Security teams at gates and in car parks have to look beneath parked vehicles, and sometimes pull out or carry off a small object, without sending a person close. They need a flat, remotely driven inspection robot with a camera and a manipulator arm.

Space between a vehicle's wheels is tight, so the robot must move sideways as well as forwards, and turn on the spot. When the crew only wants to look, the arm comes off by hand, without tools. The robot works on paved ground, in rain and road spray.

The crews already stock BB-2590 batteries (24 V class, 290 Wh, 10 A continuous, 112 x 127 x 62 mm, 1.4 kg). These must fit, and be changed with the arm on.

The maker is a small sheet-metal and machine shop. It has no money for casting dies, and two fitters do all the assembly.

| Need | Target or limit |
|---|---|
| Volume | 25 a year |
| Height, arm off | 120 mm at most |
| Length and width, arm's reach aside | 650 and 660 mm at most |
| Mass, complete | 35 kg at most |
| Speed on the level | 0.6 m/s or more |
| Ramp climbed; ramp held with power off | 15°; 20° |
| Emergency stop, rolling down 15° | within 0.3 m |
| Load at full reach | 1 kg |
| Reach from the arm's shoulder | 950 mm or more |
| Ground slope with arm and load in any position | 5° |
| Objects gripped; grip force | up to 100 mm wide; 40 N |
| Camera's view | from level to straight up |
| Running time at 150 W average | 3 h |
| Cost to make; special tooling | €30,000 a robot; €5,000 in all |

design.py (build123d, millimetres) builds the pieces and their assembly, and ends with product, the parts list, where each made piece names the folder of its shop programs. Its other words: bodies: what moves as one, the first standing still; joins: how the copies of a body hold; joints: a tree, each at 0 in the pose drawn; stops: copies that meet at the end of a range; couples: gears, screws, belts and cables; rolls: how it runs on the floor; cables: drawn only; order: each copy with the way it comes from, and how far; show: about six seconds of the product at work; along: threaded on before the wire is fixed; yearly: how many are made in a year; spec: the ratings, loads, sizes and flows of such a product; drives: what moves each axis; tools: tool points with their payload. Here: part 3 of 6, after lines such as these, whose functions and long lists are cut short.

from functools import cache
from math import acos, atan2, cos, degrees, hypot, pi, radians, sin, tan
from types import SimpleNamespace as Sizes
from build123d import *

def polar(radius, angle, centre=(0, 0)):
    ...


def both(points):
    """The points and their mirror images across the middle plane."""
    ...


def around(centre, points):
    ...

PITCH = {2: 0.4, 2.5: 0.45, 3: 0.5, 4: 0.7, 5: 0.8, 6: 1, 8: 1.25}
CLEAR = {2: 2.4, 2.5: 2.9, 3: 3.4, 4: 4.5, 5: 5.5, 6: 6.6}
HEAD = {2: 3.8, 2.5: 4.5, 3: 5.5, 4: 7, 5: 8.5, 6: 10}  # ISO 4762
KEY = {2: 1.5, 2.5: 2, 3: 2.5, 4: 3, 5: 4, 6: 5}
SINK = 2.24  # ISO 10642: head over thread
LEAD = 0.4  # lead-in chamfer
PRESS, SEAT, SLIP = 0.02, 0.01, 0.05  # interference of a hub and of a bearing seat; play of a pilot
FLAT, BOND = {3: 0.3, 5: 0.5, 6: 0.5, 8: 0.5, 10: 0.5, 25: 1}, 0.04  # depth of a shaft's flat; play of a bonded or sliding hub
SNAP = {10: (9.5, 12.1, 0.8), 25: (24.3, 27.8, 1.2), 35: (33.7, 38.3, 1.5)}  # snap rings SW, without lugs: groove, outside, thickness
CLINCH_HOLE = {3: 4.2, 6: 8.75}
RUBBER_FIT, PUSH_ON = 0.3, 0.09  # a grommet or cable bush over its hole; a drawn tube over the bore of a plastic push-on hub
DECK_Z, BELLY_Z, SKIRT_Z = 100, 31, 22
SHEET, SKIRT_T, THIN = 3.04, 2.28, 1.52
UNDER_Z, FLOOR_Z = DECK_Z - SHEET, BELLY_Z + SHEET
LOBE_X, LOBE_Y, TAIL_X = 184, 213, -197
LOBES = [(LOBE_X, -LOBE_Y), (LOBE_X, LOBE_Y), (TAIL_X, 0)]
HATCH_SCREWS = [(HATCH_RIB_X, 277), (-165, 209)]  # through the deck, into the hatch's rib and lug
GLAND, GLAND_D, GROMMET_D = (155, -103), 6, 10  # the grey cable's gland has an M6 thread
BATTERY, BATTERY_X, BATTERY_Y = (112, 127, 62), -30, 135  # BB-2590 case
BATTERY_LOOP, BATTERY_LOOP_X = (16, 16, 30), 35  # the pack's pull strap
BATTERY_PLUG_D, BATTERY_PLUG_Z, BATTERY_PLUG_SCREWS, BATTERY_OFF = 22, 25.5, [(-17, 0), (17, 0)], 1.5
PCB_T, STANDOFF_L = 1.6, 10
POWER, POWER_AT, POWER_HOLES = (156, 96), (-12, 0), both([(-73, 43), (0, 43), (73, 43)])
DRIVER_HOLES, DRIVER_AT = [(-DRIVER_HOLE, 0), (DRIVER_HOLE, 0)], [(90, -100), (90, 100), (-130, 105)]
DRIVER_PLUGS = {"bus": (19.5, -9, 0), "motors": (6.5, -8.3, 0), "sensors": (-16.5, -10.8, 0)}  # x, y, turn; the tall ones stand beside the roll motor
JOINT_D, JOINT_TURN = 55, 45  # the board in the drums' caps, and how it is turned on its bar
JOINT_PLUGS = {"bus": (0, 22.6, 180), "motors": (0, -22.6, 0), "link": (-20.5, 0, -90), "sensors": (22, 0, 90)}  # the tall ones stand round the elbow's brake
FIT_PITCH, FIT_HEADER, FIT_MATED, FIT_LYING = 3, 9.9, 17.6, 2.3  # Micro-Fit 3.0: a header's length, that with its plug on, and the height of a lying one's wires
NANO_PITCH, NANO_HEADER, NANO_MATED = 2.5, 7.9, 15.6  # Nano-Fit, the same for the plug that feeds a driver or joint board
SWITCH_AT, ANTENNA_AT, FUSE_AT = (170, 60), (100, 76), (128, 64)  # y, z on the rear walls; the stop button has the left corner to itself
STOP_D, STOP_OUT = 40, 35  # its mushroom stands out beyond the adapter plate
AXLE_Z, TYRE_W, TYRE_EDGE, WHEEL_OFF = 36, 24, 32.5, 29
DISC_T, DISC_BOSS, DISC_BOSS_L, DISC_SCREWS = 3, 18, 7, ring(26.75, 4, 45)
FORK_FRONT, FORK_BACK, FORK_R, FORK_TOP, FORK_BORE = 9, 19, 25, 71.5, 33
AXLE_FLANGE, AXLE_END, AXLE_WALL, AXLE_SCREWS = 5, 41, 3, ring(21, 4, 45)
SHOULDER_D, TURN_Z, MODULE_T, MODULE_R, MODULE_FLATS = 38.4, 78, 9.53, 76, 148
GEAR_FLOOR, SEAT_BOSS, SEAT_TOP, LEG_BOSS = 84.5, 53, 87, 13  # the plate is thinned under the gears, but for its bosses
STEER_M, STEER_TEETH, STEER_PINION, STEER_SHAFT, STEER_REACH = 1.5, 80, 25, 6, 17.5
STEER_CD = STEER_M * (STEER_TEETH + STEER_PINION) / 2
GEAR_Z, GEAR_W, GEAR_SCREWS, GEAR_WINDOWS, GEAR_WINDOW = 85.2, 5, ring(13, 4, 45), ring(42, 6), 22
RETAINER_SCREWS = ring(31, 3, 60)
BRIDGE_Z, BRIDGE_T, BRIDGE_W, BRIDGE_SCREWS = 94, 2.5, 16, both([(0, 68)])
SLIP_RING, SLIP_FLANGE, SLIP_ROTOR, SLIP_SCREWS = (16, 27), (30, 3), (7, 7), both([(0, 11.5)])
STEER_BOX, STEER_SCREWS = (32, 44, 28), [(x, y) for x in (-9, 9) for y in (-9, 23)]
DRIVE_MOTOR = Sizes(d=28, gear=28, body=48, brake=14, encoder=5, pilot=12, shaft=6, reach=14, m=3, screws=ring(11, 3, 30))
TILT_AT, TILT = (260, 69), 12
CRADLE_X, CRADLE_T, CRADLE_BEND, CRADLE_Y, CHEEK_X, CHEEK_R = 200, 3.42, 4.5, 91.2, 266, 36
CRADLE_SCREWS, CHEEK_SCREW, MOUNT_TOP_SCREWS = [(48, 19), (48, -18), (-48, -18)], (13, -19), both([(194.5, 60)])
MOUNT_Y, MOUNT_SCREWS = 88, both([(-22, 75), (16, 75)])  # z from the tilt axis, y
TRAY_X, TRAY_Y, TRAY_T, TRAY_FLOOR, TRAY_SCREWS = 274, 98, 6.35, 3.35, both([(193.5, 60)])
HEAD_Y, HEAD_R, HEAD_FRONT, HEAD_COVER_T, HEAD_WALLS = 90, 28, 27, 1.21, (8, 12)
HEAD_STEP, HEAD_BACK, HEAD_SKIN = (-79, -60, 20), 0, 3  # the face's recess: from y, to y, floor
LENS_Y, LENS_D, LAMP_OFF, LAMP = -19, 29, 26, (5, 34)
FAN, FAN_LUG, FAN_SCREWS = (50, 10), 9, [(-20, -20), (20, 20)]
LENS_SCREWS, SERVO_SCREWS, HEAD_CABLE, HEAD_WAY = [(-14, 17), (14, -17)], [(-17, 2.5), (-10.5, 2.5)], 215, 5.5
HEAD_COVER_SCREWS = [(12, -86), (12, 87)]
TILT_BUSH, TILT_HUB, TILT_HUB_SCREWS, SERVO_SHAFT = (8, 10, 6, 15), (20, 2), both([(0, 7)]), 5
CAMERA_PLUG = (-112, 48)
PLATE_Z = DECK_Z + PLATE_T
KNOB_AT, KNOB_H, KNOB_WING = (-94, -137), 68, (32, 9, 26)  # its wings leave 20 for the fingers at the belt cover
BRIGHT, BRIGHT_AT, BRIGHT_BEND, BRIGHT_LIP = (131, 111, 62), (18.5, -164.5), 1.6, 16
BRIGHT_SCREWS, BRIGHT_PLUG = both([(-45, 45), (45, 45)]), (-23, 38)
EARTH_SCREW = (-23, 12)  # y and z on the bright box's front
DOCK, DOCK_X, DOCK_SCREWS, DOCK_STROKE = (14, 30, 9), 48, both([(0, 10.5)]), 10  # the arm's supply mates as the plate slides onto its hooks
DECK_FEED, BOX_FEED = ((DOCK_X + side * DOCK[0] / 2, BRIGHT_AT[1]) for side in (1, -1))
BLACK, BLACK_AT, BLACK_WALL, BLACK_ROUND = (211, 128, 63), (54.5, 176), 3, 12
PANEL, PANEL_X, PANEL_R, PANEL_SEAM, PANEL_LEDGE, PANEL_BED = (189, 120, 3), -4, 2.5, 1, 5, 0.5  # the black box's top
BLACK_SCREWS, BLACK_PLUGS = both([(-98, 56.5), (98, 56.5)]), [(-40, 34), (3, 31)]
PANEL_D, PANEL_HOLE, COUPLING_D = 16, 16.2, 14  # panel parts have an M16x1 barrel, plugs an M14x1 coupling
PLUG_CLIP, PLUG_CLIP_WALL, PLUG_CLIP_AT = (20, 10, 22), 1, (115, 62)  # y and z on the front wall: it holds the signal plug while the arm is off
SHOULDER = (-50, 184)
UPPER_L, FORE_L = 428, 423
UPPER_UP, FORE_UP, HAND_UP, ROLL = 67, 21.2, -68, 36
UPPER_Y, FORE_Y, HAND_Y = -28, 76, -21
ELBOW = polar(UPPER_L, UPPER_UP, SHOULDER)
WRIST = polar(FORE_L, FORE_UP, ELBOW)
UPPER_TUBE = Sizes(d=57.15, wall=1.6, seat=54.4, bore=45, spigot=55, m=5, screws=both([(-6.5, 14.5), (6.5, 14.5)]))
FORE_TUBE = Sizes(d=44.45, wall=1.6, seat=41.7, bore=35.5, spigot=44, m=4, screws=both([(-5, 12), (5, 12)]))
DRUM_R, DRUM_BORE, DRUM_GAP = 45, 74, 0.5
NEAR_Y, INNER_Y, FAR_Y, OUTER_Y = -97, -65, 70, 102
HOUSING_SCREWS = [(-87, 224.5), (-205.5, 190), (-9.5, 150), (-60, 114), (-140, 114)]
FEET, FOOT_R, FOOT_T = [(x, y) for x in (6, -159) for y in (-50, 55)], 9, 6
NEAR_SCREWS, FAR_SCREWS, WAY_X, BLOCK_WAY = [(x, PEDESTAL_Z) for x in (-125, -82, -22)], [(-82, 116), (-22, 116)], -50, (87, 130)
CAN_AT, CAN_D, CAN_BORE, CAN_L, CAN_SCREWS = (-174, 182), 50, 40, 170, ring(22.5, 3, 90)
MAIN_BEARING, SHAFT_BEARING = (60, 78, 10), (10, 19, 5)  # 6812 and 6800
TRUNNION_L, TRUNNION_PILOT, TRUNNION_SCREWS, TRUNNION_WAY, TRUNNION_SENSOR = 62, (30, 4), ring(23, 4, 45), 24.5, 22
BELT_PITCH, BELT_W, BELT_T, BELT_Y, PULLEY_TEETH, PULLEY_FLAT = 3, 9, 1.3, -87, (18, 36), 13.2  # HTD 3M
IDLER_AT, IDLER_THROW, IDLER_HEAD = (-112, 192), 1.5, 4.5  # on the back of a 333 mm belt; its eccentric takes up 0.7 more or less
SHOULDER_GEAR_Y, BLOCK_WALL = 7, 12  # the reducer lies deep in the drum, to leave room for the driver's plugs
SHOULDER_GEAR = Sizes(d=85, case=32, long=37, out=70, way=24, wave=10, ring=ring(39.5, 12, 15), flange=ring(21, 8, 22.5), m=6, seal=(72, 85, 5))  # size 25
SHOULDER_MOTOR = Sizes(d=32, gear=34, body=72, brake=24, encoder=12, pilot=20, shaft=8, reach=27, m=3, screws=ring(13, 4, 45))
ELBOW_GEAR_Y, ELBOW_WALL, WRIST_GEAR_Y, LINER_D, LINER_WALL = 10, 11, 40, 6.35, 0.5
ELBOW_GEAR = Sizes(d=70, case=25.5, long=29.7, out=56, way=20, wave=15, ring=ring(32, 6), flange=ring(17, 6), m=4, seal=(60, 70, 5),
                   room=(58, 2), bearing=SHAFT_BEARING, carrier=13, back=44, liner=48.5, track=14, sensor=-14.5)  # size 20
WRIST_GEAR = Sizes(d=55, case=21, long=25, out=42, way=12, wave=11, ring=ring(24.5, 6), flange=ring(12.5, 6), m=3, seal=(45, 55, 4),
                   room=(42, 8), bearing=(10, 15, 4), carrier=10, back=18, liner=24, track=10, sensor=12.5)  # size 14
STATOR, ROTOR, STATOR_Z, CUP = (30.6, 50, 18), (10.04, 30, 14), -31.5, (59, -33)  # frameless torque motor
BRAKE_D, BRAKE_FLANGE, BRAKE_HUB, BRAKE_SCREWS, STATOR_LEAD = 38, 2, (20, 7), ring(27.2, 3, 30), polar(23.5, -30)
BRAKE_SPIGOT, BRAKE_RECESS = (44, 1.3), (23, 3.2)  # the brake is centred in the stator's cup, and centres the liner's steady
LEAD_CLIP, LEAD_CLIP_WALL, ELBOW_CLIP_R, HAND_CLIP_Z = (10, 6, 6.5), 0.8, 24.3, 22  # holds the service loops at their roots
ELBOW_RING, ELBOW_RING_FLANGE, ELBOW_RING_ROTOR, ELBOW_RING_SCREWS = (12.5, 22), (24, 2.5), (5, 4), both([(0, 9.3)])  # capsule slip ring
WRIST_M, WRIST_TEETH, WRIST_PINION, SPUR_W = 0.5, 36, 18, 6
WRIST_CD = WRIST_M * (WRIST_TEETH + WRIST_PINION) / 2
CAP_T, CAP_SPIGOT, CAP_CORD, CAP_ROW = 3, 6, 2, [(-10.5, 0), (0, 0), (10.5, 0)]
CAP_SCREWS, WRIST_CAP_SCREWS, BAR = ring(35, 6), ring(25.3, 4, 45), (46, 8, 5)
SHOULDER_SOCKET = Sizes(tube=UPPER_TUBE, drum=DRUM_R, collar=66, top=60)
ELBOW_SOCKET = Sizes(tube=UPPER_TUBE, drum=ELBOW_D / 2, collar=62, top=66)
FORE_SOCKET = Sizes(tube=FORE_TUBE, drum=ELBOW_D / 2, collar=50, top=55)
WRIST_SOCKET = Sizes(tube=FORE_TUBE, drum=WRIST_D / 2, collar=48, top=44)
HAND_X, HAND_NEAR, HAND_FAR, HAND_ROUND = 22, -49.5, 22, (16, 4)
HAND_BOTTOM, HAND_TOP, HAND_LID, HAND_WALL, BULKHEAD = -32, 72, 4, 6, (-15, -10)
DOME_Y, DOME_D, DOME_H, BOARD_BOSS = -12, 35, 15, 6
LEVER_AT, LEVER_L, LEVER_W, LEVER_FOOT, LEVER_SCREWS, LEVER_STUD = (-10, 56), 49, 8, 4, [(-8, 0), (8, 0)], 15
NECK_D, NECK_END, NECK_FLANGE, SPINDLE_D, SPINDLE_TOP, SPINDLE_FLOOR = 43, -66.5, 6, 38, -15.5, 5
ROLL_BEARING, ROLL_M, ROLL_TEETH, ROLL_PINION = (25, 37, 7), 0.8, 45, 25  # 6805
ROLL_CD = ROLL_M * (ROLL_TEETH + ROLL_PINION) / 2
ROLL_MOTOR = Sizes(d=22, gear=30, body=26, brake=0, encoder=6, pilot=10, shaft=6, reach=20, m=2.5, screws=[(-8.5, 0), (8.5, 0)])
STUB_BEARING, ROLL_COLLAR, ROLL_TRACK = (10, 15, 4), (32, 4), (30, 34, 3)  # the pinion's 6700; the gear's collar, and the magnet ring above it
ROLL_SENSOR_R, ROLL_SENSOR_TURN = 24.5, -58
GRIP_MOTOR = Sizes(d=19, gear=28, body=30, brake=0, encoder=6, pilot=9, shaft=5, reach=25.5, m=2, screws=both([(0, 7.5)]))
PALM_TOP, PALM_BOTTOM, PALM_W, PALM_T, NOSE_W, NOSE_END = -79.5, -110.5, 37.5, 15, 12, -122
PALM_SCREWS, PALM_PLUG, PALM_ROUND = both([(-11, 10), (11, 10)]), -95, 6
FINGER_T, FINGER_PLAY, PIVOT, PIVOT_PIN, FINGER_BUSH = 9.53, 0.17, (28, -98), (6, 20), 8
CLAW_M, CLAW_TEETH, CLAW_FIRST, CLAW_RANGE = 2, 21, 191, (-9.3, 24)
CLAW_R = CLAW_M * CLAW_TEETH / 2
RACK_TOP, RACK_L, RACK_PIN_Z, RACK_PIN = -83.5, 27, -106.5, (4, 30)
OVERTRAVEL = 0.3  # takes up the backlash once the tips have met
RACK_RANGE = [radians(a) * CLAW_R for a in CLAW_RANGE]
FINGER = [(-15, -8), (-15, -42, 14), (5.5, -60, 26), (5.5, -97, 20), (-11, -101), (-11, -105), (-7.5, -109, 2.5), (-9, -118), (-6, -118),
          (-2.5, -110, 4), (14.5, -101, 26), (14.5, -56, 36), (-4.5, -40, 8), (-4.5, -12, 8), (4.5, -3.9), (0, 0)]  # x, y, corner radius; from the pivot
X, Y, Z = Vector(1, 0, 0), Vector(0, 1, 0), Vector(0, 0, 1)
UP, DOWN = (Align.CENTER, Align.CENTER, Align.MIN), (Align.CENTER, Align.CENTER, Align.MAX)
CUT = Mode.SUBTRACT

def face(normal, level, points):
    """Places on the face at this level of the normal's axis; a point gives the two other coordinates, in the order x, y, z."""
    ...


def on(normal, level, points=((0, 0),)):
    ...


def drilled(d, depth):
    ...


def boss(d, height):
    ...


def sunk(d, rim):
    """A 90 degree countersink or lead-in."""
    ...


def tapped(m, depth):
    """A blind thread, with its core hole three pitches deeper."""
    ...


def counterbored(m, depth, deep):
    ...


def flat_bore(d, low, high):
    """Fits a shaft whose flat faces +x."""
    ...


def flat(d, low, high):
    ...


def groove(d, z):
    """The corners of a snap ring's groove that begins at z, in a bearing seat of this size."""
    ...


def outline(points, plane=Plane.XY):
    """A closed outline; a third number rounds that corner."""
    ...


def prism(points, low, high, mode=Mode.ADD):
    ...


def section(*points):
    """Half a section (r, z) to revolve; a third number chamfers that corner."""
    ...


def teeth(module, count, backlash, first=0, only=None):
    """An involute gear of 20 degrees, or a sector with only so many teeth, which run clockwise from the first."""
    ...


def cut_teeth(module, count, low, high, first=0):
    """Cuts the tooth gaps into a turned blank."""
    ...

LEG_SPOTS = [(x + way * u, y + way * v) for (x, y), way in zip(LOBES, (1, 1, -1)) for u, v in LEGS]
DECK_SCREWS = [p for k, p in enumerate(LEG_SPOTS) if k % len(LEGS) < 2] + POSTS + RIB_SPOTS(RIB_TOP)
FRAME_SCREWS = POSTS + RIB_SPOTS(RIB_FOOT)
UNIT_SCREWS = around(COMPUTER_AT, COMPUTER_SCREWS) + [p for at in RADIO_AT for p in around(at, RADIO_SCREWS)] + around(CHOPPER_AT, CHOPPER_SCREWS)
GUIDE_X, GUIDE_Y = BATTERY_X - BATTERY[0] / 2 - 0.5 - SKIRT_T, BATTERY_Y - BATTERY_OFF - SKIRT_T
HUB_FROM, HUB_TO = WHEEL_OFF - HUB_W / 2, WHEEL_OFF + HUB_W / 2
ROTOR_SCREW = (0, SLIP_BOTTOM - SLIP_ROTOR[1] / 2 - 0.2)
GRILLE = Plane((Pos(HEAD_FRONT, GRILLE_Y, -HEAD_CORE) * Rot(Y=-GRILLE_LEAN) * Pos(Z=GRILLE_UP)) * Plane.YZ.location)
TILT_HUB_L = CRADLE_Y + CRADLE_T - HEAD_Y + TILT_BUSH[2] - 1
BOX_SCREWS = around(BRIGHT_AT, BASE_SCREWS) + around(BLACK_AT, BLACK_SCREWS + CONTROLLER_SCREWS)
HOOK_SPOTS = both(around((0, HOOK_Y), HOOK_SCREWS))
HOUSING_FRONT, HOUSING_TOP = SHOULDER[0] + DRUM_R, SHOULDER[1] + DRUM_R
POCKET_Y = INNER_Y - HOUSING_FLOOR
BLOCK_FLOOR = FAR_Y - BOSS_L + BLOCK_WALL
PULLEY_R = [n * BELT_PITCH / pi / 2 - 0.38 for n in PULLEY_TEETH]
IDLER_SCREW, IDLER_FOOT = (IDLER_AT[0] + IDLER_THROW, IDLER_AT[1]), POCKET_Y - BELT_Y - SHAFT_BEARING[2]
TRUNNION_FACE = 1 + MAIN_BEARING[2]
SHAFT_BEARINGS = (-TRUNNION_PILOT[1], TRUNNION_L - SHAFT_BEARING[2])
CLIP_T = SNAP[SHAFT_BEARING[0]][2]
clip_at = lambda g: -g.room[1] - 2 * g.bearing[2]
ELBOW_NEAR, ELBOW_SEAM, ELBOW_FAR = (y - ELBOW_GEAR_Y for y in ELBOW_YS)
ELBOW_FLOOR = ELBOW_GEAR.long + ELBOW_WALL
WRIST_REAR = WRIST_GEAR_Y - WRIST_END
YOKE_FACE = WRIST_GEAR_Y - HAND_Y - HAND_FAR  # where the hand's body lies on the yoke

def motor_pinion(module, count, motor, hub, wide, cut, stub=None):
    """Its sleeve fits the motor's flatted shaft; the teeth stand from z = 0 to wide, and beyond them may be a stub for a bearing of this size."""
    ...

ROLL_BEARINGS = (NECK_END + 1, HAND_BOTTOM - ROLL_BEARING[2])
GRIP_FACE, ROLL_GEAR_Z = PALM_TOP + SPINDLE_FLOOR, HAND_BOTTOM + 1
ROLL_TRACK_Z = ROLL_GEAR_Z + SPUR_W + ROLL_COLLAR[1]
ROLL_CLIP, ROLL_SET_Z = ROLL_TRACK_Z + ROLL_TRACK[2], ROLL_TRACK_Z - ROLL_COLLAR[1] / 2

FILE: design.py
@cache
def make_spindle():
    seat, bore, top = (ROLL_BEARING[0] + SEAT) / 2, GRIP_MOTOR.d / 2 + 0.25, NECK_END - DRUM_GAP
    with BuildPart() as p:
        revolve(section((GRIP_MOTOR.pilot / 2, PALM_TOP), (SPINDLE_D / 2, PALM_TOP, LEAD), (SPINDLE_D / 2, top, LEAD), (14.2, top), (14.2, ROLL_BEARINGS[0]), (seat, ROLL_BEARINGS[0]),
                        *groove(ROLL_BEARING[0], ROLL_CLIP), (seat, SPINDLE_TOP, 0.3), (bore, SPINDLE_TOP, LEAD), (bore, GRIP_FACE), (GRIP_MOTOR.pilot / 2, GRIP_FACE)))
        flat(ROLL_BEARING[0], HAND_BOTTOM, SPINDLE_TOP)
        with on(-Z, PALM_TOP, GRIP_MOTOR.screws):
            counterbored(2, SPINDLE_FLOOR, 2.2)
        with on(-Z, PALM_TOP, PALM_SCREWS):
            tapped(3, 9.8)
    return p.part


@cache
def make_roll_gear(cut=True):
    """The spindle's flat carries the torque, the set screw takes up its play, and a snap ring over the hub holds the spindle in the neck."""
    d, tip, top, collar, hub = ROLL_BEARING[0], ROLL_M * (ROLL_TEETH + 2) / 2, ROLL_GEAR_Z + SPUR_W, ROLL_COLLAR[0] / 2, (ROLL_TRACK[0] - SLIP) / 2
    with BuildPart() as p:
        revolve(section((0, HAND_BOTTOM), (14.2, HAND_BOTTOM), (14.2, ROLL_GEAR_Z), (tip, ROLL_GEAR_Z), (tip, top), (collar, top), (collar, ROLL_TRACK_Z),
                        (hub, ROLL_TRACK_Z), (hub, ROLL_CLIP, LEAD), (0, ROLL_CLIP)))
        flat_bore(d, HAND_BOTTOM, ROLL_CLIP)
        with on(-Z, HAND_BOTTOM):
            sunk(d - 2 * FLAT[d], d + 0.6)
        with on(X, collar, [(0, ROLL_SET_Z)]):
            drilled(3, 8)
        if cut:
            cut_teeth(ROLL_M, ROLL_TEETH, ROLL_GEAR_Z, top)
    return p.part


@cache
def make_roll_pinion(cut=True):
    """It slides on the motor's shaft, between the end of the flat and its bearing in the neck."""
    return motor_pinion(ROLL_M, ROLL_PINION, ROLL_MOTOR, 11.7, SPUR_W, cut, STUB_BEARING)


@cache
def make_palm_half():
    """x across the palm, y up the hand, z from the parting face."""
    nose, slot, lid, channel = NOSE_W / 2, FINGER_T / 2 + FINGER_PLAY, PALM_TOP - 2.5, CLAW_M + PIVOT[0] - CLAW_R + 0.6
    with BuildPart() as p:
        prism([(-PALM_W, PALM_TOP), (-PALM_W, PALM_BOTTOM), (-nose, PALM_BOTTOM, 2.2), (-nose, NOSE_END, nose - 0.5), (nose, NOSE_END, nose - 0.5), (nose, PALM_BOTTOM, 2.2),
               (PALM_W, PALM_BOTTOM), (PALM_W, PALM_TOP)], 0, PALM_T)
        fillet([e for e in p.edges().group_by(Axis.Z)[-1].filter_by(Axis.Y) if abs(e.center().X) > PALM_W - 1], PALM_ROUND)
        room = [(channel, 0), (channel, lid), (PALM_W - 2, lid, 4.2), (PALM_W - 2, 2 * NOSE_END)]
        prism([*room, *[(-q[0], *q[1:]) for q in room[::-1]]], 0, slot, CUT)
        with BuildSketch():
            SlotCenterPoint((0, RACK_PIN_Z + (OVERTRAVEL - sum(RACK_RANGE)) / 2), (0, RACK_PIN_Z - RACK_RANGE[1]), RACK_PIN[0] + 0.2)
        extrude(amount=PALM_T, mode=CUT)
        with on(-Z, 0, [(side * PIVOT[0], PIVOT[1]) for side in (-1, 1)]):
            drilled(PIVOT_PIN[0], PIVOT_PIN[1] / 2)
            drilled(CLEAR[3], PALM_T)
        with on(Z, PALM_T, [(0, PALM_PLUG)]):
            drilled(2.5, PALM_T)
        with on(Y, PALM_TOP, PALM_SCREWS[2:]):
            drilled(CLEAR[3], PALM_TOP - PALM_BOTTOM)
    return p.part


@cache
def make_finger():
    with BuildPart() as p:
        sector, blade = teeth(CLAW_M, CLAW_TEETH, 0.2, CLAW_FIRST, 3), outline(FINGER)
        with BuildSketch():
            add([sector, blade])
            Circle(6)
            Circle(FINGER_BUSH / 2, mode=CUT)
        extrude(amount=FINGER_T / 2, both=True)
    return p.part


@cache
def make_pivot_pin():
    r, half = PIVOT_PIN[0] / 2 - 0.015, PIVOT_PIN[1] / 2
    with BuildPart() as p:
        revolve(section((0, -half), (r, -half, 0.3), (r, half, 0.3), (0, half)))
        with Locations(*face(-Z, -half, [(0, 0)]), *face(Z, half, [(0, 0)])):
            tapped(3, 6.5)
    return p.part


@cache
def make_rack(cut=True):
    """In the frame of a palm half: toothed on both edges, and the lead screw's nut."""
    line, step, bottom = PIVOT[0] - CLAW_R, pi * CLAW_M, RACK_TOP - RACK_L
    gap = PIVOT[1] + CLAW_R * radians(180 - CLAW_FIRST)
    half = lambda x: step / 4 - 0.1 - (x - line) * tan(radians(20))
    root, tip = line - 1.25 * CLAW_M, line + CLAW_M
    edge = [(root, RACK_TOP)]
    for middle in (gap + (k + 0.5) * step for k in (2, 1, 0, -1)):
        edge += [(root, middle + half(root)), (tip, middle + half(tip)), (tip, middle - half(tip)), (root, middle - half(root))]
    last = middle - step + half(root)
    edge = [*edge, (root, last), (root + (last - bottom) / tan(radians(20)), bottom)] if cut else [(tip, RACK_TOP), (tip, bottom)]
    with BuildPart() as p:
        prism([*edge, *[(-x, y) for x, y in edge[::-1]]], -FINGER_T / 2, FINGER_T / 2)
        with on(Y, RACK_TOP, [(0, 0)]):
            drilled(GRIP_MOTOR.shaft, RACK_TOP - RACK_PIN_Z - 2.5)
            drilled(GRIP_MOTOR.shaft - PITCH[GRIP_MOTOR.shaft], RACK_L)
        with on(Z, FINGER_T / 2, [(0, RACK_PIN_Z)]):
            drilled(RACK_PIN[0], FINGER_T)
    return p.part


# ================================================================ Bought parts
def turned(*points):
    with BuildPart() as p:
        revolve(section(*points))
    return p.part


@cache
def sleeve(bore, outside, length):
    return turned((bore / 2, 0), (outside / 2, 0), (outside / 2, length), (bore / 2, length))


def hex_socket(key, top, depth):
    with BuildSketch(Plane.XY.offset(top)) as sketch:
        RegularPolygon(key / 2, 6, major_radius=False)
    extrude(sketch.sketch, depth, dir=-Z, mode=CUT)


@cache
def screw(standard, m, length):
    tip = [(0, -length), (m / 2, -length, 0.12 * m)]
    with BuildPart() as p:
        if standard == "ISO4762":
            revolve(section(*tip, (m / 2, 0), (HEAD[m] / 2, 0), (HEAD[m] / 2, m, 0.1 * m), (0, m)))
            hex_socket(KEY[m], m, 0.55 * m)
        elif standard == "ISO10642":
            revolve(section(*tip, (m / 2, -(SINK - 1) * m / 2), (SINK * m / 2, 0), (0, 0)))
            hex_socket(KEY[m] - 0.5, 0, 0.44 * m)
        elif standard == "ISO7380":
            revolve(section(*tip, (m / 2, 0), (0.95 * m, 0), (0.95 * m, 0.08 * m), (0.78 * m, 0.32 * m), (0.4 * m, 0.55 * m), (0, 0.55 * m)))
            hex_socket(KEY[m] - 0.5, 0.55 * m, 0.35 * m)
        else:
            revolve(section(*tip, (m / 2, 0), (0, 0)))
            hex_socket(m / 2, 0, 0.5 * m)
    return p.part


def dowel(d, length):
    return turned((0, 0), (d / 2, 0, 0.1 * d), (d / 2, length, 0.1 * d), (0, length))


def drill_bush(bore, outside, length):
    """It reaches down from z = 0; the flared mouths spare the cables."""
    return turned((bore / 2, -length, 0.8), ((outside + PRESS) / 2, -length, LEAD), ((outside + PRESS) / 2, 0), (bore / 2, 0, 0.8))


def inner_ring(size):
    r, race, wide = size[0] / 2, size[0] / 2 + 0.16 * (size[1] - size[0]), size[2]
    return turned((r, 0, 0.3), (race, 0), (race, wide), (r, wide, 0.3))


def outer_ring(size):
    r, race, wide = size[1] / 2, size[0] / 2 + 0.16 * (size[1] - size[0]) + 0.3, size[2]
    return turned((race, 0), (r, 0, 0.3), (r, wide, 0.3), (race, wide))


def snap_ring(d):
    bore, outside, thick = SNAP[d]
    with BuildPart() as p:
        with BuildSketch():
            Circle(outside / 2)
            Circle(bore / 2, mode=CUT)
            Rectangle(outside, 0.2 * bore, align=(Align.MIN, Align.CENTER), mode=CUT)
        extrude(amount=thick)
    return p.part


def ring_brake():
    """Its flange lies on the rim of the stator's cup, and its spigot centres it there."""
    g, face_z, bore, (hollow, high), (recess, deep) = ELBOW_GEAR, CUP[1], BRAKE_HUB[0] / 2 + 0.3, BRAKE_SPIGOT, BRAKE_RECESS
    with BuildPart() as p:
        revolve(section((bore, face_z), (hollow / 2, face_z), (hollow / 2, face_z + high), (STATOR[1] / 2, face_z + high), (STATOR[1] / 2, face_z), (CUP[0] / 2, face_z),
                        (CUP[0] / 2, face_z - BRAKE_FLANGE), (BRAKE_D / 2, face_z - BRAKE_FLANGE), (BRAKE_D / 2, -g.back, 0.5), (recess / 2, -g.back), (recess / 2, deep - g.back), (bore, deep - g.back)))
        with on(Z, face_z, BRAKE_SCREWS):
            drilled(CLEAR[2.5], BRAKE_FLANGE)
        with on(Z, face_z + high, [STATOR_LEAD]):
            drilled(7, BRAKE_FLANGE + high)
        with on(-Z, -g.back, [(0, g.sensor)]):
            drilled(2, 6)
    return p.part


def lead_clip():
    """Its base sticks on z = 0; the leads run along y, and snap in through the slit."""
    (wide, long, high), wall = LEAD_CLIP, LEAD_CLIP_WALL
    with BuildPart() as p:
        Box(*LEAD_CLIP, align=UP)
        with Locations((0, 0, wall)):
            Box(wide - 2 * wall, long, high - 2 * wall, align=UP, mode=CUT)
            Box(1.5, long, high, align=UP, mode=CUT)
    return p.part


def plug_clip():
    """Its back lies on z = 0; the loose plug stands along y, and snaps in through the open front."""
    (wide, long, high), wall = PLUG_CLIP, PLUG_CLIP_WALL
    with BuildPart() as p:
        Box(*PLUG_CLIP, align=UP)
        with Locations((0, 0, wall)):
            Box(wide - 2 * wall, long, high - 2 * wall, align=UP, mode=CUT)
            Box(14, long, high, align=UP, mode=CUT)
        with on(-Z, 0):
            drilled(CLEAR[3], wall)
    return p.part


def clinch_nut(m, body, high):
    return turned((m / 2, -0.9), (CLINCH_HOLE[m] / 2, -0.9), (CLINCH_HOLE[m] / 2, 0), (body / 2, 0), (body / 2, high), (m / 2, high))


def o_ring(bore):
    with BuildPart() as p:
        Torus(bore / 2 - 0.75, CAP_CORD / 2)
    return p.part


def unit(size, screws):
    """A cased electronic unit with tapped holes in its base and a finned top."""
    with BuildPart() as p:
        Box(*size, align=UP)
        fillet(p.edges().filter_by(Axis.Z), 3)
        with Locations((0, 0, size[2])), GridLocations(0, 8, 1, int(size[1] / 8) - 1):
            Box(size[0] - 16, 3, 3, align=DOWN, mode=CUT)
        with on(-Z, 0, screws):
            drilled(3, 8)
    return p.part


def gearmotor(m):
    """Gearhead and motor: the face is z = 0, the shaft points up."""
    with BuildPart() as p:
        revolve(section((0, -m.gear - m.body), (m.d / 2, -m.gear - m.body), (m.d / 2, -m.gear, 0.3), (m.d / 2 - 0.4, -m.gear), (m.d / 2 - 0.4, 0.6 - m.gear), (m.d / 2, 0.6 - m.gear),
                        (m.d / 2, 0, 0.3), (m.pilot / 2 - 0.02, 0), (m.pilot / 2 - 0.02, 1.5), (m.shaft / 2 + 0.05, 1.5), (m.shaft / 2 + 0.05, -8), (0, -8)))
        with on(Z, 0, m.screws):
            drilled(m.m, 6)
    return p.part


def motor_shaft(d, reach, flatted=True):
    with BuildPart() as p:
        revolve(section((0, -7.9), (d / 2, -7.9), (d / 2, reach, 0.3), (0, reach)))
        if flatted:
            flat(d, 3, reach)
    return p.part


def motor_brake(m):
    top = -m.gear - m.body
    return turned((0, top - m.brake), (m.d / 2 - 0.5, top - m.brake, 0.5), (m.d / 2 - 0.5, top, 0.5), (0, top))


def motor_encoder(m):
    top = -m.gear - m.body - m.brake
    return turned((0, top - m.encoder), (m.d / 2 - 4, top - m.encoder, 1), (m.d / 2 - 4, top), (0, top))


def steering_motor():
    x, y, z = STEER_BOX
    with BuildPart() as p:
        with Locations((0, 7, 0)):
            Box(x, y, z, align=DOWN)
        fillet(p.edges().filter_by(Axis.Z), 3)
        with on(Y, 7 + y / 2, [(0, -z / 2 - 0.5)]):
            boss(27, 36)
            boss(22, 42)
        with on(Z, 0):
            boss(11.9, 2)
        with on(Z, 2):
            drilled(6.1, 10)
        with on(Z, 0, STEER_SCREWS):
            drilled(3, 8)
    return p.part


def slip_ring():
    (d, long), (flange, thick) = SLIP_RING, SLIP_FLANGE
    with BuildPart() as p:
        revolve(section((0, 0), (0, 10 - long), (SLIP_ROTOR[0] / 2 + 0.05, 10 - long), (SLIP_ROTOR[0] / 2 + 0.05, -long), (d / 2, -long), (d / 2, -thick), (flange / 2, -thick), (flange / 2, 0)))
        with on(Z, 0, SLIP_SCREWS):
            drilled(2.5, thick)
    return p.part


def elbow_slip_ring():
    """Its flange lies on z = 0; the rotor looks out below."""
    (d, long), (flange, thick), bore = ELBOW_RING, ELBOW_RING_FLANGE, ELBOW_RING_ROTOR[0] / 2 + SLIP
    with BuildPart() as p:
        revolve(section((0, 10), (bore, 10), (bore, 0), (flange / 2, 0), (flange / 2, thick), (d / 2, thick), (d / 2, long, 0.5), (0, long)))
        with on(Z, thick, ELBOW_RING_SCREWS):
            drilled(CLEAR[2], thick)
    return p.part


@cache
def upright_plug(poles):
    """A two-row Micro-Fit header with its plug on; the latch looks along -y."""
    row = FIT_PITCH * (poles / 2 - 1)
    with BuildPart() as p:
        with Locations((0, 0.7, 0)):
            Box(row + 6.65, 7.37, FIT_HEADER, align=UP)
            Box(row + 3.85, 7.37, FIT_MATED, align=UP)
        with Locations((0, -4.3, FIT_MATED)):
            Box(3.4, 4, 12, align=DOWN)
    return p.part


def nano_plug(poles):
    """A two-row Nano-Fit header with its plug on; the latch looks along -y."""
    row = NANO_PITCH * (poles / 2 - 1)
    with BuildPart() as p:
        with Locations((0, 1.4, 0)):
            Box(row + 3.44, 6, NANO_HEADER, align=UP)
            Box(row + 3.2, 5.8, NANO_MATED, align=UP)
        with Locations((0, -3, NANO_MATED)):
            Box(3.4, 3.2, 11, align=DOWN)
    return p.part


def flat_plug(poles):
    """A one-row Micro-Fit header that lies on the board, with its plug on; the wires leave along +y."""
    row, lying = FIT_PITCH * (poles - 1), (Align.CENTER, Align.MIN, Align.MIN)
    with BuildPart() as p:
        with Locations((0, -FIT_HEADER / 2, 0)):
            Box(row + 6.65, FIT_HEADER, 4.37, align=lying)
        with Locations((0, -FIT_HEADER / 2, 0.3)):
            Box(row + 3.85, FIT_MATED, 4, align=lying)
        with Locations((0, FIT_MATED - FIT_HEADER / 2 - 12, 4)):
            Box(3.4, 12, 3.5, align=lying)
    return p.part


def stop_button():
    r = STOP_D / 2
    return turned((0, -26), (PANEL_D / 2, -26), (PANEL_D / 2, 0), (11, 0), (11, 15, 1), (7, 15), (7, STOP_OUT - 12), (r, STOP_OUT - 12, 1), (r, STOP_OUT, 5), (0, STOP_OUT))


def circular_spline(g):
    """The strain wave gear's case, with the outer ring of its crossed roller bearing."""
    with BuildPart() as p:
        revolve(section((0.35 * g.d + 0.3, 0), (g.d / 2, 0, 0.3), (g.d / 2, g.case, 0.3), (g.out / 2 + 0.05, g.case), (g.out / 2 + 0.05, g.case - 10), (0.35 * g.d + 0.3, g.case - 10)))
        with on(Z, g.case, g.ring):
            drilled(CLEAR[3], g.case)
    return p.part


def flexspline(g):
    cup, floor = 0.35 * g.d, g.case - 9.7
    with BuildPart() as p:
        revolve(section((cup - 0.8, 0.5), (cup, 0.5), (cup, floor), (g.out / 2, floor), (g.out / 2, g.long, 0.3), (g.way / 2, g.long), (g.way / 2, floor), (cup - 0.8, floor - 1)))
        with on(Z, g.long, g.flange):
            drilled(g.m, 9)
    return p.part


def wave_generator(g):
    bore = (g.wave - PRESS) / 2
    return turned((bore, 0.5), (0.35 * g.d - 1, 0.5), (0.35 * g.d - 1, 6.5), (bore, 6.5))


def lip_seal(size):
    """As sold: its lip is under the shaft's size, and its rim over the bore's."""
    r, outside, wide = size[0] / 2 - 0.2, (size[1] + RUBBER_FIT) / 2, size[2]
    return turned((r, 0), (r + 1.2, 0), (r + 1.2, wide - 1.2), (outside - 1.2, wide - 1.2), (outside - 1.2, 0), (outside, 0), (outside, wide), (r + 0.6, wide), (r, 1.5))


def read_head():
    """Stands on z = 0 about its screw; its sensor looks along -y."""
    with BuildPart() as p:
        with Locations((0, -2, 0)):
            Box(10, 10, 6, align=UP)
        chamfer(p.edges().filter_by(Axis.Z).group_by(Axis.Y)[0], 2.5)
        with on(Z, 6):
            drilled(CLEAR[2], 6)
    return p.part


def pulley(k, bore):
    r, half = PULLEY_R[k], BELT_W / 2 + 0.5
    with BuildPart() as p:
        revolve(section((0, -half - 1), (r + 2.2, -half - 1), (r + 2.2, -half), (r, -half), (r, half), (r + 2.2, half), (r + 2.2, half + 1), (0, half + 1)))
        flat_bore(bore, -half - 1, half + 1)
        with PolarLocations(r - 0.3, PULLEY_TEETH[k]):
            Cylinder(0.9, 2 * half, mode=CUT)
        with on(X, r):
            drilled(3, r)
    return p.part


def belt():
    """Round both pulleys, with the idler on the back of its upper run."""
    with BuildPart() as p:
        with BuildSketch(Plane.XZ.offset(-BELT_Y)):
            for grow, mode in ((BELT_T, Mode.ADD), (0, CUT)):
                wheels = [(CAN_AT, PULLEY_R[0] + grow), (IDLER_AT, grow - BELT_T - SHAFT_BEARING[1] / 2), (SHOULDER, PULLEY_R[1] + grow)]
                corners = []
                for (a, r0), (b, r1) in zip(wheels, wheels[1:] + wheels[:1]):
                    normal = degrees(atan2(b[1] - a[1], b[0] - a[0]) + acos((r0 - r1) / hypot(b[0] - a[0], b[1] - a[1])))
                    corners += [polar(r0, normal, a), polar(r1, normal, b)]
                with BuildSketch(mode=Mode.PRIVATE) as loop:
                    Polygon(*corners[::-1], align=None)
                    for centre, r in wheels:
                        with Locations(centre):
                            Circle(abs(r), mode=Mode.ADD if r > 0 else CUT)
                add(loop.sketch, mode=mode)
        extrude(amount=BELT_W / 2, both=True)
    return p.part


def cable_bush(hole, wall, length, flange=0):
    """Rubber; it reaches down from z = 0."""
    r, bore = (hole + RUBBER_FIT) / 2, hole / 2 - wall
    return turned((bore, -length), (r, -length), (r, 0), *([(flange / 2, 0), (flange / 2, 1.2), (bore, 1.2)] if flange else [(bore, 0)]))


def gland():
    with BuildPart() as p:
        revolve(section((1.5, -5), (GLAND_D / 2, -5, 0.5), (GLAND_D / 2, 0), (3.9, 0), (3.9, 10, 1), (1.5, 10)))
        add(nut(GLAND_D, 8, 6))
    return p.part


def dock(nose):
    """One half of the blind-mate connector: it stands on z = 0 and mates toward -x."""
    with BuildPart() as p:
        Box(*DOCK, align=UP)
        with on(-X, -DOCK[0] / 2, [(0, DOCK[2] / 2)]):
            if nose:
                Box(12, 4.6, 6, align=UP)
            else:
                Box(14, 6.6, 6.5, align=DOWN, mode=CUT)
        with on(-Z, 0, DOCK_SCREWS):
            drilled(3, 7)
    return p.part


def battery():
    with BuildPart() as p:
        Box(*BATTERY, align=(Align.CENTER, Align.MIN, Align.MIN))
        fillet(p.edges().filter_by(Axis.Y), 4)
        chamfer(p.faces().sort_by(Axis.Y)[0].edges(), 1.5)
        with on(-Y, 0, [(0, BATTERY_PLUG_Z)]):
            drilled(18, 9)
        wide, out, high = BATTERY_LOOP
        with BuildSketch(Plane.YZ.offset(BATTERY_LOOP_X)):
            with Locations((BATTERY[1], BATTERY[2] / 2)):
                RectangleRounded(2 * out, high, 9)
                RectangleRounded(2 * out - 2, high - 2, 8, mode=CUT)
        extrude(amount=wide / 2, both=True)
    return p.part


def battery_plug():
    """The battery seats on its collar, clear of the guide and its screws."""
    collar = -SKIRT_T - BATTERY_OFF
    with BuildPart() as p:
        with BuildSketch():
            SlotOverall(42, 26)
        extrude(amount=6)
        revolve(section((0, collar - 8), (8.6, collar - 8, 1.2), (8.6, collar), (BATTERY_PLUG_D / 2 - 0.2, collar), (BATTERY_PLUG_D / 2 - 0.2, 0), (9, 0), (9, 14, 1), (0, 14)))
        with on(-Z, 0, BATTERY_PLUG_SCREWS):
            drilled(3, 6)
    return p.part


def nut(m, flats, high):
    with BuildPart() as p:
        with BuildSketch():
            RegularPolygon(flats / 2, 6, major_radius=False)
            Circle(m / 2, mode=CUT)
        extrude(amount=high)
    return p.part


def panel_socket(square=None):
    """The panel's face is z = 0."""
    with BuildPart() as p:
        revolve(section((4, -12), (PANEL_D / 2, -12, 0.5), (PANEL_D / 2, 0), (10.5, 0), (10.5, 2.5), (COUPLING_D / 2, 2.5), (COUPLING_D / 2, 9), (4, 9)))
        if square:
            Box(*square, 2.4, align=UP)
            with on(Z, 3):
                drilled(8, 4)
    return p.part


def plug(long):
    """Its coupling ring screws onto a panel socket."""
    return turned((COUPLING_D / 2, 2.5), (10.5, 2.5, 0.6), (10.5, 0.4 * long), (9, 0.4 * long), (9, 0.75 * long), (6, 0.85 * long), (5.5, long), (3.2, long), (3.2, 10), (COUPLING_D / 2, 10))


def elbow_plug():
    with BuildPart() as p:
        revolve(section((COUPLING_D / 2, 2.5), (9.5, 2.5, 0.6), (9.5, 9), (7.5, 10.5), (7.5, 20, 2.5), (0, 20), (0, 10), (COUPLING_D / 2, 10)))
        with on(-X, 0, [(0, 15)]):
            boss(9, 14)
    return p.part


def wing_knob():
    wide, thick, high = KNOB_WING
    with BuildPart() as p:
        revolve(section((0, -20), (3, -20, 0.7), (3, 0), (8, 0), (7, KNOB_H - high + 8), (0, KNOB_H - high + 8)))
        with BuildSketch(Plane.YZ):
            with BuildLine():
                Polyline((-wide / 2, KNOB_H - 8), (-wide / 2, KNOB_H - 14), (-5, KNOB_H - high), (5, KNOB_H - high), (wide / 2, KNOB_H - 14), (wide / 2, KNOB_H - 8))
                ThreePointArc((wide / 2, KNOB_H - 8), (0, KNOB_H), (-wide / 2, KNOB_H - 8))
            make_face()
        extrude(amount=thick / 2, both=True)
    return p.part


def camera():
    """Its front lies on the inside of the head's face, z = 0."""
    with BuildPart() as p:
        Box(38, 41, 34, align=DOWN)
        revolve(section((0, 0), (LENS_D / 2 - 0.2, 0), (LENS_D / 2 - 0.2, 4, 0.6), (11.5, 4), (11.5, 2), (0, 2.8)))
        with on(Z, 0, LENS_SCREWS):
            drilled(2.5, 6)
    return p.part


def lamp():
    with BuildPart() as p:
        Box(8, 38, 5, align=DOWN)
        with BuildSketch():
            SlotOverall(LAMP[1], LAMP[0], rotation=90)
        extrude(amount=1.5)
    return p.part


def fan():
    with BuildPart() as p:
        Box(FAN[0], FAN[0], FAN[1], align=UP)
        fillet(p.edges().filter_by(Axis.Z), 3)
        with BuildSketch():
            Circle(FAN[0] / 2 - 1)
            Circle(11, mode=CUT)
            with PolarLocations(17.5, 7):
                Rectangle(19, 6, rotation=30, mode=CUT)
        extrude(amount=FAN[1], mode=CUT)
        with on(Z, FAN[1], FAN_SCREWS):
            drilled(CLEAR[3], FAN[1])
        with on(-Z, 0, FAN_SCREWS):
            drilled(6.2, FAN[1] - FAN_LUG)
    return p.part


def servo():
    """In the head's frame, on the inside of its near wall."""
    wall = HEAD_WALLS[0] - HEAD_Y
    with BuildPart() as p:
        with Locations((8, wall, 0)):
            Box(29, 30, 13, align=(Align.MAX, Align.MIN, Align.CENTER))
        with on(-Y, wall):
            drilled(5.1, 6)
        with on(-Y, wall, SERVO_SCREWS):
            drilled(2.5, 6)
    return p.part


SERVO_REACH = HEAD_WALLS[0] - HEAD_Y + CRADLE_Y + CRADLE_T - TILT_HUB_L + SERVO_SHAFT


def servo_shaft():
    with BuildPart() as p:
        revolve(section((0, -5.9), (SERVO_SHAFT / 2, -5.9), (SERVO_SHAFT / 2, SERVO_REACH, 0.3), (1.25, SERVO_REACH), (1.25, SERVO_REACH - 7), (0, SERVO_REACH - 7)))
        flat(SERVO_SHAFT, 1, SERVO_REACH)
    return p.part


# ================================================================ Where things stand
def frame(origin, y, z):
    return Plane(origin, x_dir=Vector(y).cross(Vector(z)), z_dir=z).location


def pitched(angle):
    return Vector(cos(radians(angle)), 0, sin(radians(angle)))


def spots(where, normal, level, points=((0, 0),)):
    """The places of a face's points in each of these frames."""
    return [f * at for f in (where if isinstance(where, list) else [where]) for at in face(normal, level, points)]


def mesh(count, toward, other, other_toward):
    """How far a gear is turned to mesh with one whose tooth stands on x; each sees the other at these angles."""
    return toward + 180 / count + other_toward % (360 / other) * other / count


HOME = Location()
MODULES = [Pos(*at) * Rot(Z=turn) for at, turn in zip(LOBES, (0, 0, 180))]
FORKS = [m * Rot(Z=turn) for m, turn in zip(MODULES, (0, 180, 0))]
AXLES = [f * frame((0, 0, AXLE_Z), Z, -Y) for f in FORKS]
DRIVES = [a * Pos(Z=AXLE_END - AXLE_WALL) for a in AXLES]
STEERS = [m * Pos(-STEER_CD, 0, TURN_Z) for m in MODULES]
STEER_SHAFTS = [s * Rot(Z=mesh(STEER_PINION, 0, STEER_TEETH, 180)) for s in STEERS]
WALL = lambda x, side: frame((x, 0, 0), Z, side * X)
CRADLE = Pos(TILT_AT[0], 0, TILT_AT[1])
CAMERA = CRADLE * Rot(Y=-TILT)
FAN_SEAT = CAMERA * GRILLE.offset(-HEAD_SKIN - FAN[1]).location

TILT_HUBS = [CRADLE * frame((0, side * (CRADLE_Y + CRADLE_T), 0), Z, side * Y) for side in (-1, 1)]
BRIGHT_BOX, BLACK_BOX = Pos(*BRIGHT_AT, PLATE_Z), Pos(*BLACK_AT, PLATE_Z)
BOX_PANEL = BLACK_BOX * Pos(PANEL_X, 0, BLACK[2] - PANEL[2] - PANEL_BED)
BRIGHT_FRONT = spots(BRIGHT_BOX, X, BRIGHT[0] / 2, [BRIGHT_PLUG])[0]
BLACK_FRONT = spots(BLACK_BOX, X, BLACK[0] / 2, BLACK_PLUGS)
BATTERY_PLUGS = [face(-side * Y, side * GUIDE_Y, [(BATTERY_X, FLOOR_Z + BATTERY_PLUG_Z)])[0] for side in (-1, 1)]
SWITCHES, ANTENNAS, FUSES = (face(-X, TAIL_X, [(-y, z), (y, z)]) for y, z in (SWITCH_AT, ANTENNA_AT, FUSE_AT))
DOCKS = [Pos(*DECK_FEED, DECK_Z), Pos(*BOX_FEED, PLATE_Z) * Rot(Y=180)]
CAMERA_FRONT, BLOCK_FRONT = face(X, LOBE_X + SHEET, [CAMERA_PLUG])[0], face(X, HOUSING_FRONT, [BLOCK_WAY])[0]

UPPER, FORE, HAND_WAY = pitched(UPPER_UP), pitched(FORE_UP), pitched(HAND_UP)
on_axis = lambda at, y: (at[0], y, at[1])
TRUNNION = frame(on_axis(SHOULDER, INNER_Y), Z, Y)
CAN, SHOULDER_DRIVE = frame(on_axis(CAN_AT, INNER_Y), Z, Y), frame(on_axis(CAN_AT, INNER_Y), Z, -Y)
PULLEYS = [SHOULDER_DRIVE * Pos(Z=INNER_Y - BELT_Y), TRUNNION * Pos(Z=BELT_Y - INNER_Y)]
IDLER = frame(on_axis(IDLER_AT, POCKET_Y), Z, -Y)
DRUM = frame(on_axis(SHOULDER, 0), UPPER, Y)
SHOULDER_CASE, SHOULDER_FLEX = DRUM * Pos(Z=SHOULDER_GEAR_Y), frame(on_axis(SHOULDER, SHOULDER_GEAR_Y), Z, Y)
ELBOW_IN, ELBOW_OUT = (frame(on_axis(ELBOW, ELBOW_GEAR_Y), way, Y) for way in (-UPPER, FORE))
WRIST_IN, WRIST_OUT = (frame(on_axis(WRIST, WRIST_GEAR_Y), way, -Y) for way in (-FORE, -HAND_WAY))
WRIST_DRIVE = WRIST_IN * Pos(0, -WRIST_CD, -WRIST_GEAR.back)
WRIST_ROTOR = WRIST_DRIVE * Rot(Z=mesh(WRIST_PINION, 90, WRIST_TEETH, 270))
link = lambda at, y, way, side: Plane(on_axis(at, y), x_dir=side, z_dir=way).location
UPPER_LINK, FORE_LINK = link(SHOULDER, UPPER_Y, UPPER, pitched(UPPER_UP - 90)), link(ELBOW, FORE_Y, FORE, pitched(FORE_UP - 90))
ELBOW_LINK, WRIST_LINK = (f * Pos(Z=length) * Rot(X=180) for f, length in ((UPPER_LINK, UPPER_L), (FORE_LINK, FORE_L)))
LINKS = [(UPPER_LINK, SHOULDER_SOCKET), (ELBOW_LINK, ELBOW_SOCKET), (FORE_LINK, FORE_SOCKET), (WRIST_LINK, WRIST_SOCKET)]
CAPS = [frame(on_axis(SHOULDER, OUTER_Y), Z, Y), ELBOW_IN * Pos(Z=ELBOW_NEAR) * Rot(X=180), ELBOW_OUT * Pos(Z=ELBOW_FAR)]
WRIST_CAP = WRIST_IN * Pos(Z=WRIST_REAR) * Rot(X=180)
HAND = frame(on_axis(WRIST, HAND_Y), Y, -HAND_WAY)
SPINDLE = HAND * Rot(Z=90 - ROLL)
ROLL_DRIVE, GRIP_DRIVE = HAND * Pos(0, -ROLL_CD, BULKHEAD[1]) * Rot(X=180), SPINDLE * Pos(Z=GRIP_FACE) * Rot(X=180)
ROLL_ROTOR = ROLL_DRIVE * Rot(Z=-mesh(ROLL_PINION, 90, ROLL_TEETH, 180 + ROLL))
PALMS = [SPINDLE * Rot(Z=turn) * Rot(X=90) for turn in (0, 180)]
PIVOTS = [f * Pos(*PIVOT) for f in PALMS]
LEVER = HAND * Pos(HAND_X, *LEVER_AT)
DRIVER_BOARDS = [*(Pos(*at, BELLY_Z + STANDOFF_L) for at in DRIVER_AT), HAND * Pos(0, DOME_Y, HAND_TOP - BOARD_BOSS) * Rot(Z=90) * Rot(X=180)]
BAR_FACES = [c * Pos(Z=-BAR[2]) * Rot(X=180) for c in CAPS]
JOINT_BOARDS = [bar * Rot(Z=JOINT_TURN) for bar in BAR_FACES]
ON_DRIVERS, ON_JOINTS = ({name: [board * Pos(x, y, PCB_T) * Rot(Z=turn) for board in boards] for name, (x, y, turn) in plugs.items()}
                         for boards, plugs in ((DRIVER_BOARDS, DRIVER_PLUGS), (JOINT_BOARDS, JOINT_PLUGS)))
READ_HEADS = [TRUNNION * Pos(0, TRUNNION_SENSOR, TRUNNION_FACE) * Rot(Z=180), ELBOW_IN * Pos(0, ELBOW_GEAR.sensor, -ELBOW_GEAR.back) * Rot(X=180),
              WRIST_IN * Pos(0, WRIST_GEAR.sensor, -WRIST_GEAR.back) * Rot(Y=180), HAND * Rot(Z=ROLL_SENSOR_TURN + 90) * Pos(0, -ROLL_SENSOR_R, BULKHEAD[0]) * Rot(X=180)]
LEAD_CLIPS = [ELBOW_IN * Pos(ELBOW_CLIP_R, 0, CUP[1] - BRAKE_FLANGE) * Rot(X=180), HAND * Pos(HAND_WALL - HAND_X, 0, HAND_CLIP_Z) * Rot(Y=90)]
SHAFT_CLIPS = [f * Pos(Z=z) for f, z in ((ELBOW_IN, clip_at(ELBOW_GEAR) - CLIP_T), (WRIST_IN, clip_at(WRIST_GEAR) - CLIP_T),
                                         (TRUNNION, SHAFT_BEARINGS[0] - CLIP_T), (TRUNNION, TRUNNION_L), (IDLER, IDLER_FOOT - CLIP_T))]
PINION_BEARING = HAND * Pos(0, -ROLL_CD, HAND_BOTTOM - STUB_BEARING[2])

SCREWS = {  # name: standard, thread, length, places
    "Deck screw": ("ISO10642", 3, 8, face(Z, DECK_Z, DECK_SCREWS)),
    "Frame screw": ("ISO10642", 3, 10, face(-Z, BELLY_Z, FRAME_SCREWS)),
    "Unit screw": ("ISO10642", 3, 8, face(-Z, BELLY_Z, UNIT_SCREWS)),
    "Hatch screw": ("ISO10642", 4, 10, face(Z, DECK_Z, both(HATCH_SCREWS))),
    "Dock socket screw": ("ISO7380", 3, 8, spots(DOCKS[0], -Z, -SHEET, DOCK_SCREWS)),
    "Dock plug screw": ("ISO7380", 3, 6, spots(DOCKS[1], -Z, -THIN, DOCK_SCREWS)),
    "Leg screw": ("ISO10642", 3, 8, face(-Z, BELLY_Z, LEG_SPOTS)),
    "Battery plug screw": ("ISO10642", 3, 8, spots(BATTERY_PLUGS, -Z, -SKIRT_T, BATTERY_PLUG_SCREWS)),
    "Power board screw": ("ISO4762", 3, 6, face(Z, BELLY_Z + STANDOFF_L + PCB_T, around(POWER_AT, POWER_HOLES))),
    "Driver screw": ("ISO4762", 3, 6, spots(DRIVER_BOARDS + BAR_FACES, Z, PCB_T, DRIVER_HOLES)),
    "Drive motor screw": ("ISO10642", 3, 8, spots(AXLES, Z, AXLE_END, DRIVE_MOTOR.screws)),
    "Axle screw": ("ISO4762", 3, 25, spots(FORKS, Y, FORK_BACK - 8, around((0, AXLE_Z), AXLE_SCREWS))),
    "Disc screw": ("ISO4762", 3, 8, spots(AXLES, Z, HUB_TO + DISC_T, DISC_SCREWS)),
    "Disc set screw": ("ISO4026", 3, 6, spots(AXLES, X, DRIVE_MOTOR.shaft / 2 + 5.5, [(0, HUB_TO + DISC_T + DISC_BOSS_L / 2)])),
    "Gear screw": ("ISO10642", 3, 10, spots(FORKS, Z, GEAR_Z + GEAR_W, GEAR_SCREWS)),
    "Retainer screw": ("ISO10642", 3, 8, spots(MODULES, -Z, TURN_Z - SKIRT_T, RETAINER_SCREWS)),
    "Steering motor screw": ("ISO10642", 3, 12, spots(STEERS, Z, GEAR_FLOOR - TURN_Z, STEER_SCREWS)),
    "Pinion set screw": ("ISO4026", 3, 5, spots(STEER_SHAFTS, X, 7.5, [(0, GEAR_Z - TURN_Z + GEAR_W + 3.1)])),
    "Bridge screw": ("ISO10642", 3, 20, spots(MODULES, Z, BRIDGE_Z + BRIDGE_T, BRIDGE_SCREWS)),
    "Slip ring screw": ("ISO10642", 2.5, 5, spots(MODULES, Z, BRIDGE_Z + BRIDGE_T, SLIP_SCREWS)),
    "Rotor set screw": ("ISO4026", 3, 5, spots(FORKS, Y, SLIP_ROTOR[0] / 2 + 5, [ROTOR_SCREW])),
    "Mount screw": ("ISO4762", 4, 12, face(-X, LOBE_X, [(y, TILT_AT[1] + z) for z, y in MOUNT_SCREWS])),
    "Mount top screw": ("ISO7380", 4, 6, face(Z, UNDER_Z, MOUNT_TOP_SCREWS)),
    "Cheek screw": ("ISO7380", 3, 4, spots(CRADLE, -Y, -CRADLE_Y - CRADLE_T, [CHEEK_SCREW])),
    "Cradle screw": ("ISO7380", 4, 12, spots(CRADLE, X, CRADLE_X - TILT_AT[0] + CRADLE_T, CRADLE_SCREWS)),
    "Tray screw": ("ISO10642", 4, 12, face(-Z, BELLY_Z - TRAY_T, TRAY_SCREWS)),
    "Camera screw": ("ISO10642", 2.5, 8, spots(CAMERA, X, HEAD_FRONT, around((LENS_Y, 0), LENS_SCREWS))),
    "Fan screw": ("ISO7380", 3, 12, spots(FAN_SEAT, -Z, FAN[1] - FAN_LUG, FAN_SCREWS)),
    "Servo screw": ("ISO10642", 2.5, 12, spots(CAMERA, -Y, -HEAD_Y, SERVO_SCREWS)),
    "Camera cover screw": ("ISO7380", 2.5, 6, spots(CAMERA, -Z, -HEAD_R, HEAD_COVER_SCREWS)),
    "Tilt hub screw": ("ISO7380", 2.5, 5, spots(TILT_HUBS, Z, TILT_HUB[1], TILT_HUB_SCREWS)),
    "Servo shaft screw": ("ISO7380", 2.5, 12, spots(TILT_HUBS[0], Z, TILT_HUB[1])),
    "Hook screw": ("ISO10642", 4, 16, face(Z, PLATE_Z, HOOK_SPOTS)),
    "Box screw": ("ISO10642", 3, 16, face(-Z, DECK_Z, BOX_SCREWS)),
    "Earth screw": ("ISO7380", 3, 6, spots(BRIGHT_BOX, X, BRIGHT[0] / 2, [EARTH_SCREW])),
    "Foot screw": ("ISO4762", 5, 14, face(Z, PLATE_Z + FOOT_T, FEET)),
    "Housing screw": ("ISO4762", 5, 20, face(-Y, POCKET_Y, NEAR_SCREWS)),
    "Block screw": ("ISO4762", 5, 30, face(Y, OUTER_Y - 12, FAR_SCREWS)),
    "Belt cover screw": ("ISO10642", 3, 8, face(-Y, NEAR_Y - SHEET, HOUSING_SCREWS)),
    "Trunnion screw": ("ISO4762", 4, 20, face(-Y, POCKET_Y, around(SHOULDER, TRUNNION_SCREWS))),
    "Can screw": ("ISO4762", 3, 16, face(-Y, POCKET_Y, around(CAN_AT, CAN_SCREWS))),
    "Shoulder motor screw": ("ISO4762", 3, 14, face(-Y, POCKET_Y, around(CAN_AT, SHOULDER_MOTOR.screws))),
    "Pulley set screw": ("ISO4026", 3, 3, [spots(at, X, d / 2 - FLAT[d] + 3)[0] for at, d in zip(PULLEYS, (SHOULDER_MOTOR.shaft, SHAFT_BEARING[0]))]),
    "Idler screw": ("ISO4762", 4, 20, face(Y, INNER_Y, [IDLER_SCREW])),
    "Shoulder gear screw": ("ISO4762", 3, 40, spots(SHOULDER_CASE, Z, SHOULDER_GEAR.case, SHOULDER_GEAR.ring)),
    "Shoulder flange screw": ("ISO4762", 6, 20, face(Y, BLOCK_FLOOR, around(SHOULDER, SHOULDER_GEAR.flange))),
    "Upper socket screw": ("ISO4762", 5, 12, [at for f, s in LINKS[:2] for at in spots(f, Z, s.drum + 5, UPPER_TUBE.screws)]),
    "Forearm socket screw": ("ISO4762", 4, 12, [at for f, s in LINKS[2:] for at in spots(f, Z, s.drum + 5, FORE_TUBE.screws)]),
    "Elbow gear screw": ("ISO4762", 3, 45, spots(ELBOW_IN, Z, ELBOW_GEAR.case, ELBOW_GEAR.ring)),
    "Elbow flange screw": ("ISO4762", 4, 18, spots(ELBOW_OUT, Z, ELBOW_FLOOR, ELBOW_GEAR.flange)),
    "Elbow ring screw": ("ISO4762", 2, 8, spots(ELBOW_OUT, Z, ELBOW_FLOOR + ELBOW_RING_FLANGE[1], ELBOW_RING_SCREWS)),
    "Elbow brake screw": ("ISO4762", 2.5, 8, spots(ELBOW_IN, -Z, CUP[1] - BRAKE_FLANGE, BRAKE_SCREWS)),
    "Wrist gear screw": ("ISO4762", 3, 40, spots(WRIST_IN, Z, WRIST_GEAR.case, WRIST_GEAR.ring)),
    "Wrist flange screw": ("ISO4762", 3, 18, spots(WRIST_OUT, Z, YOKE_FACE - 3.5, WRIST_GEAR.flange)),
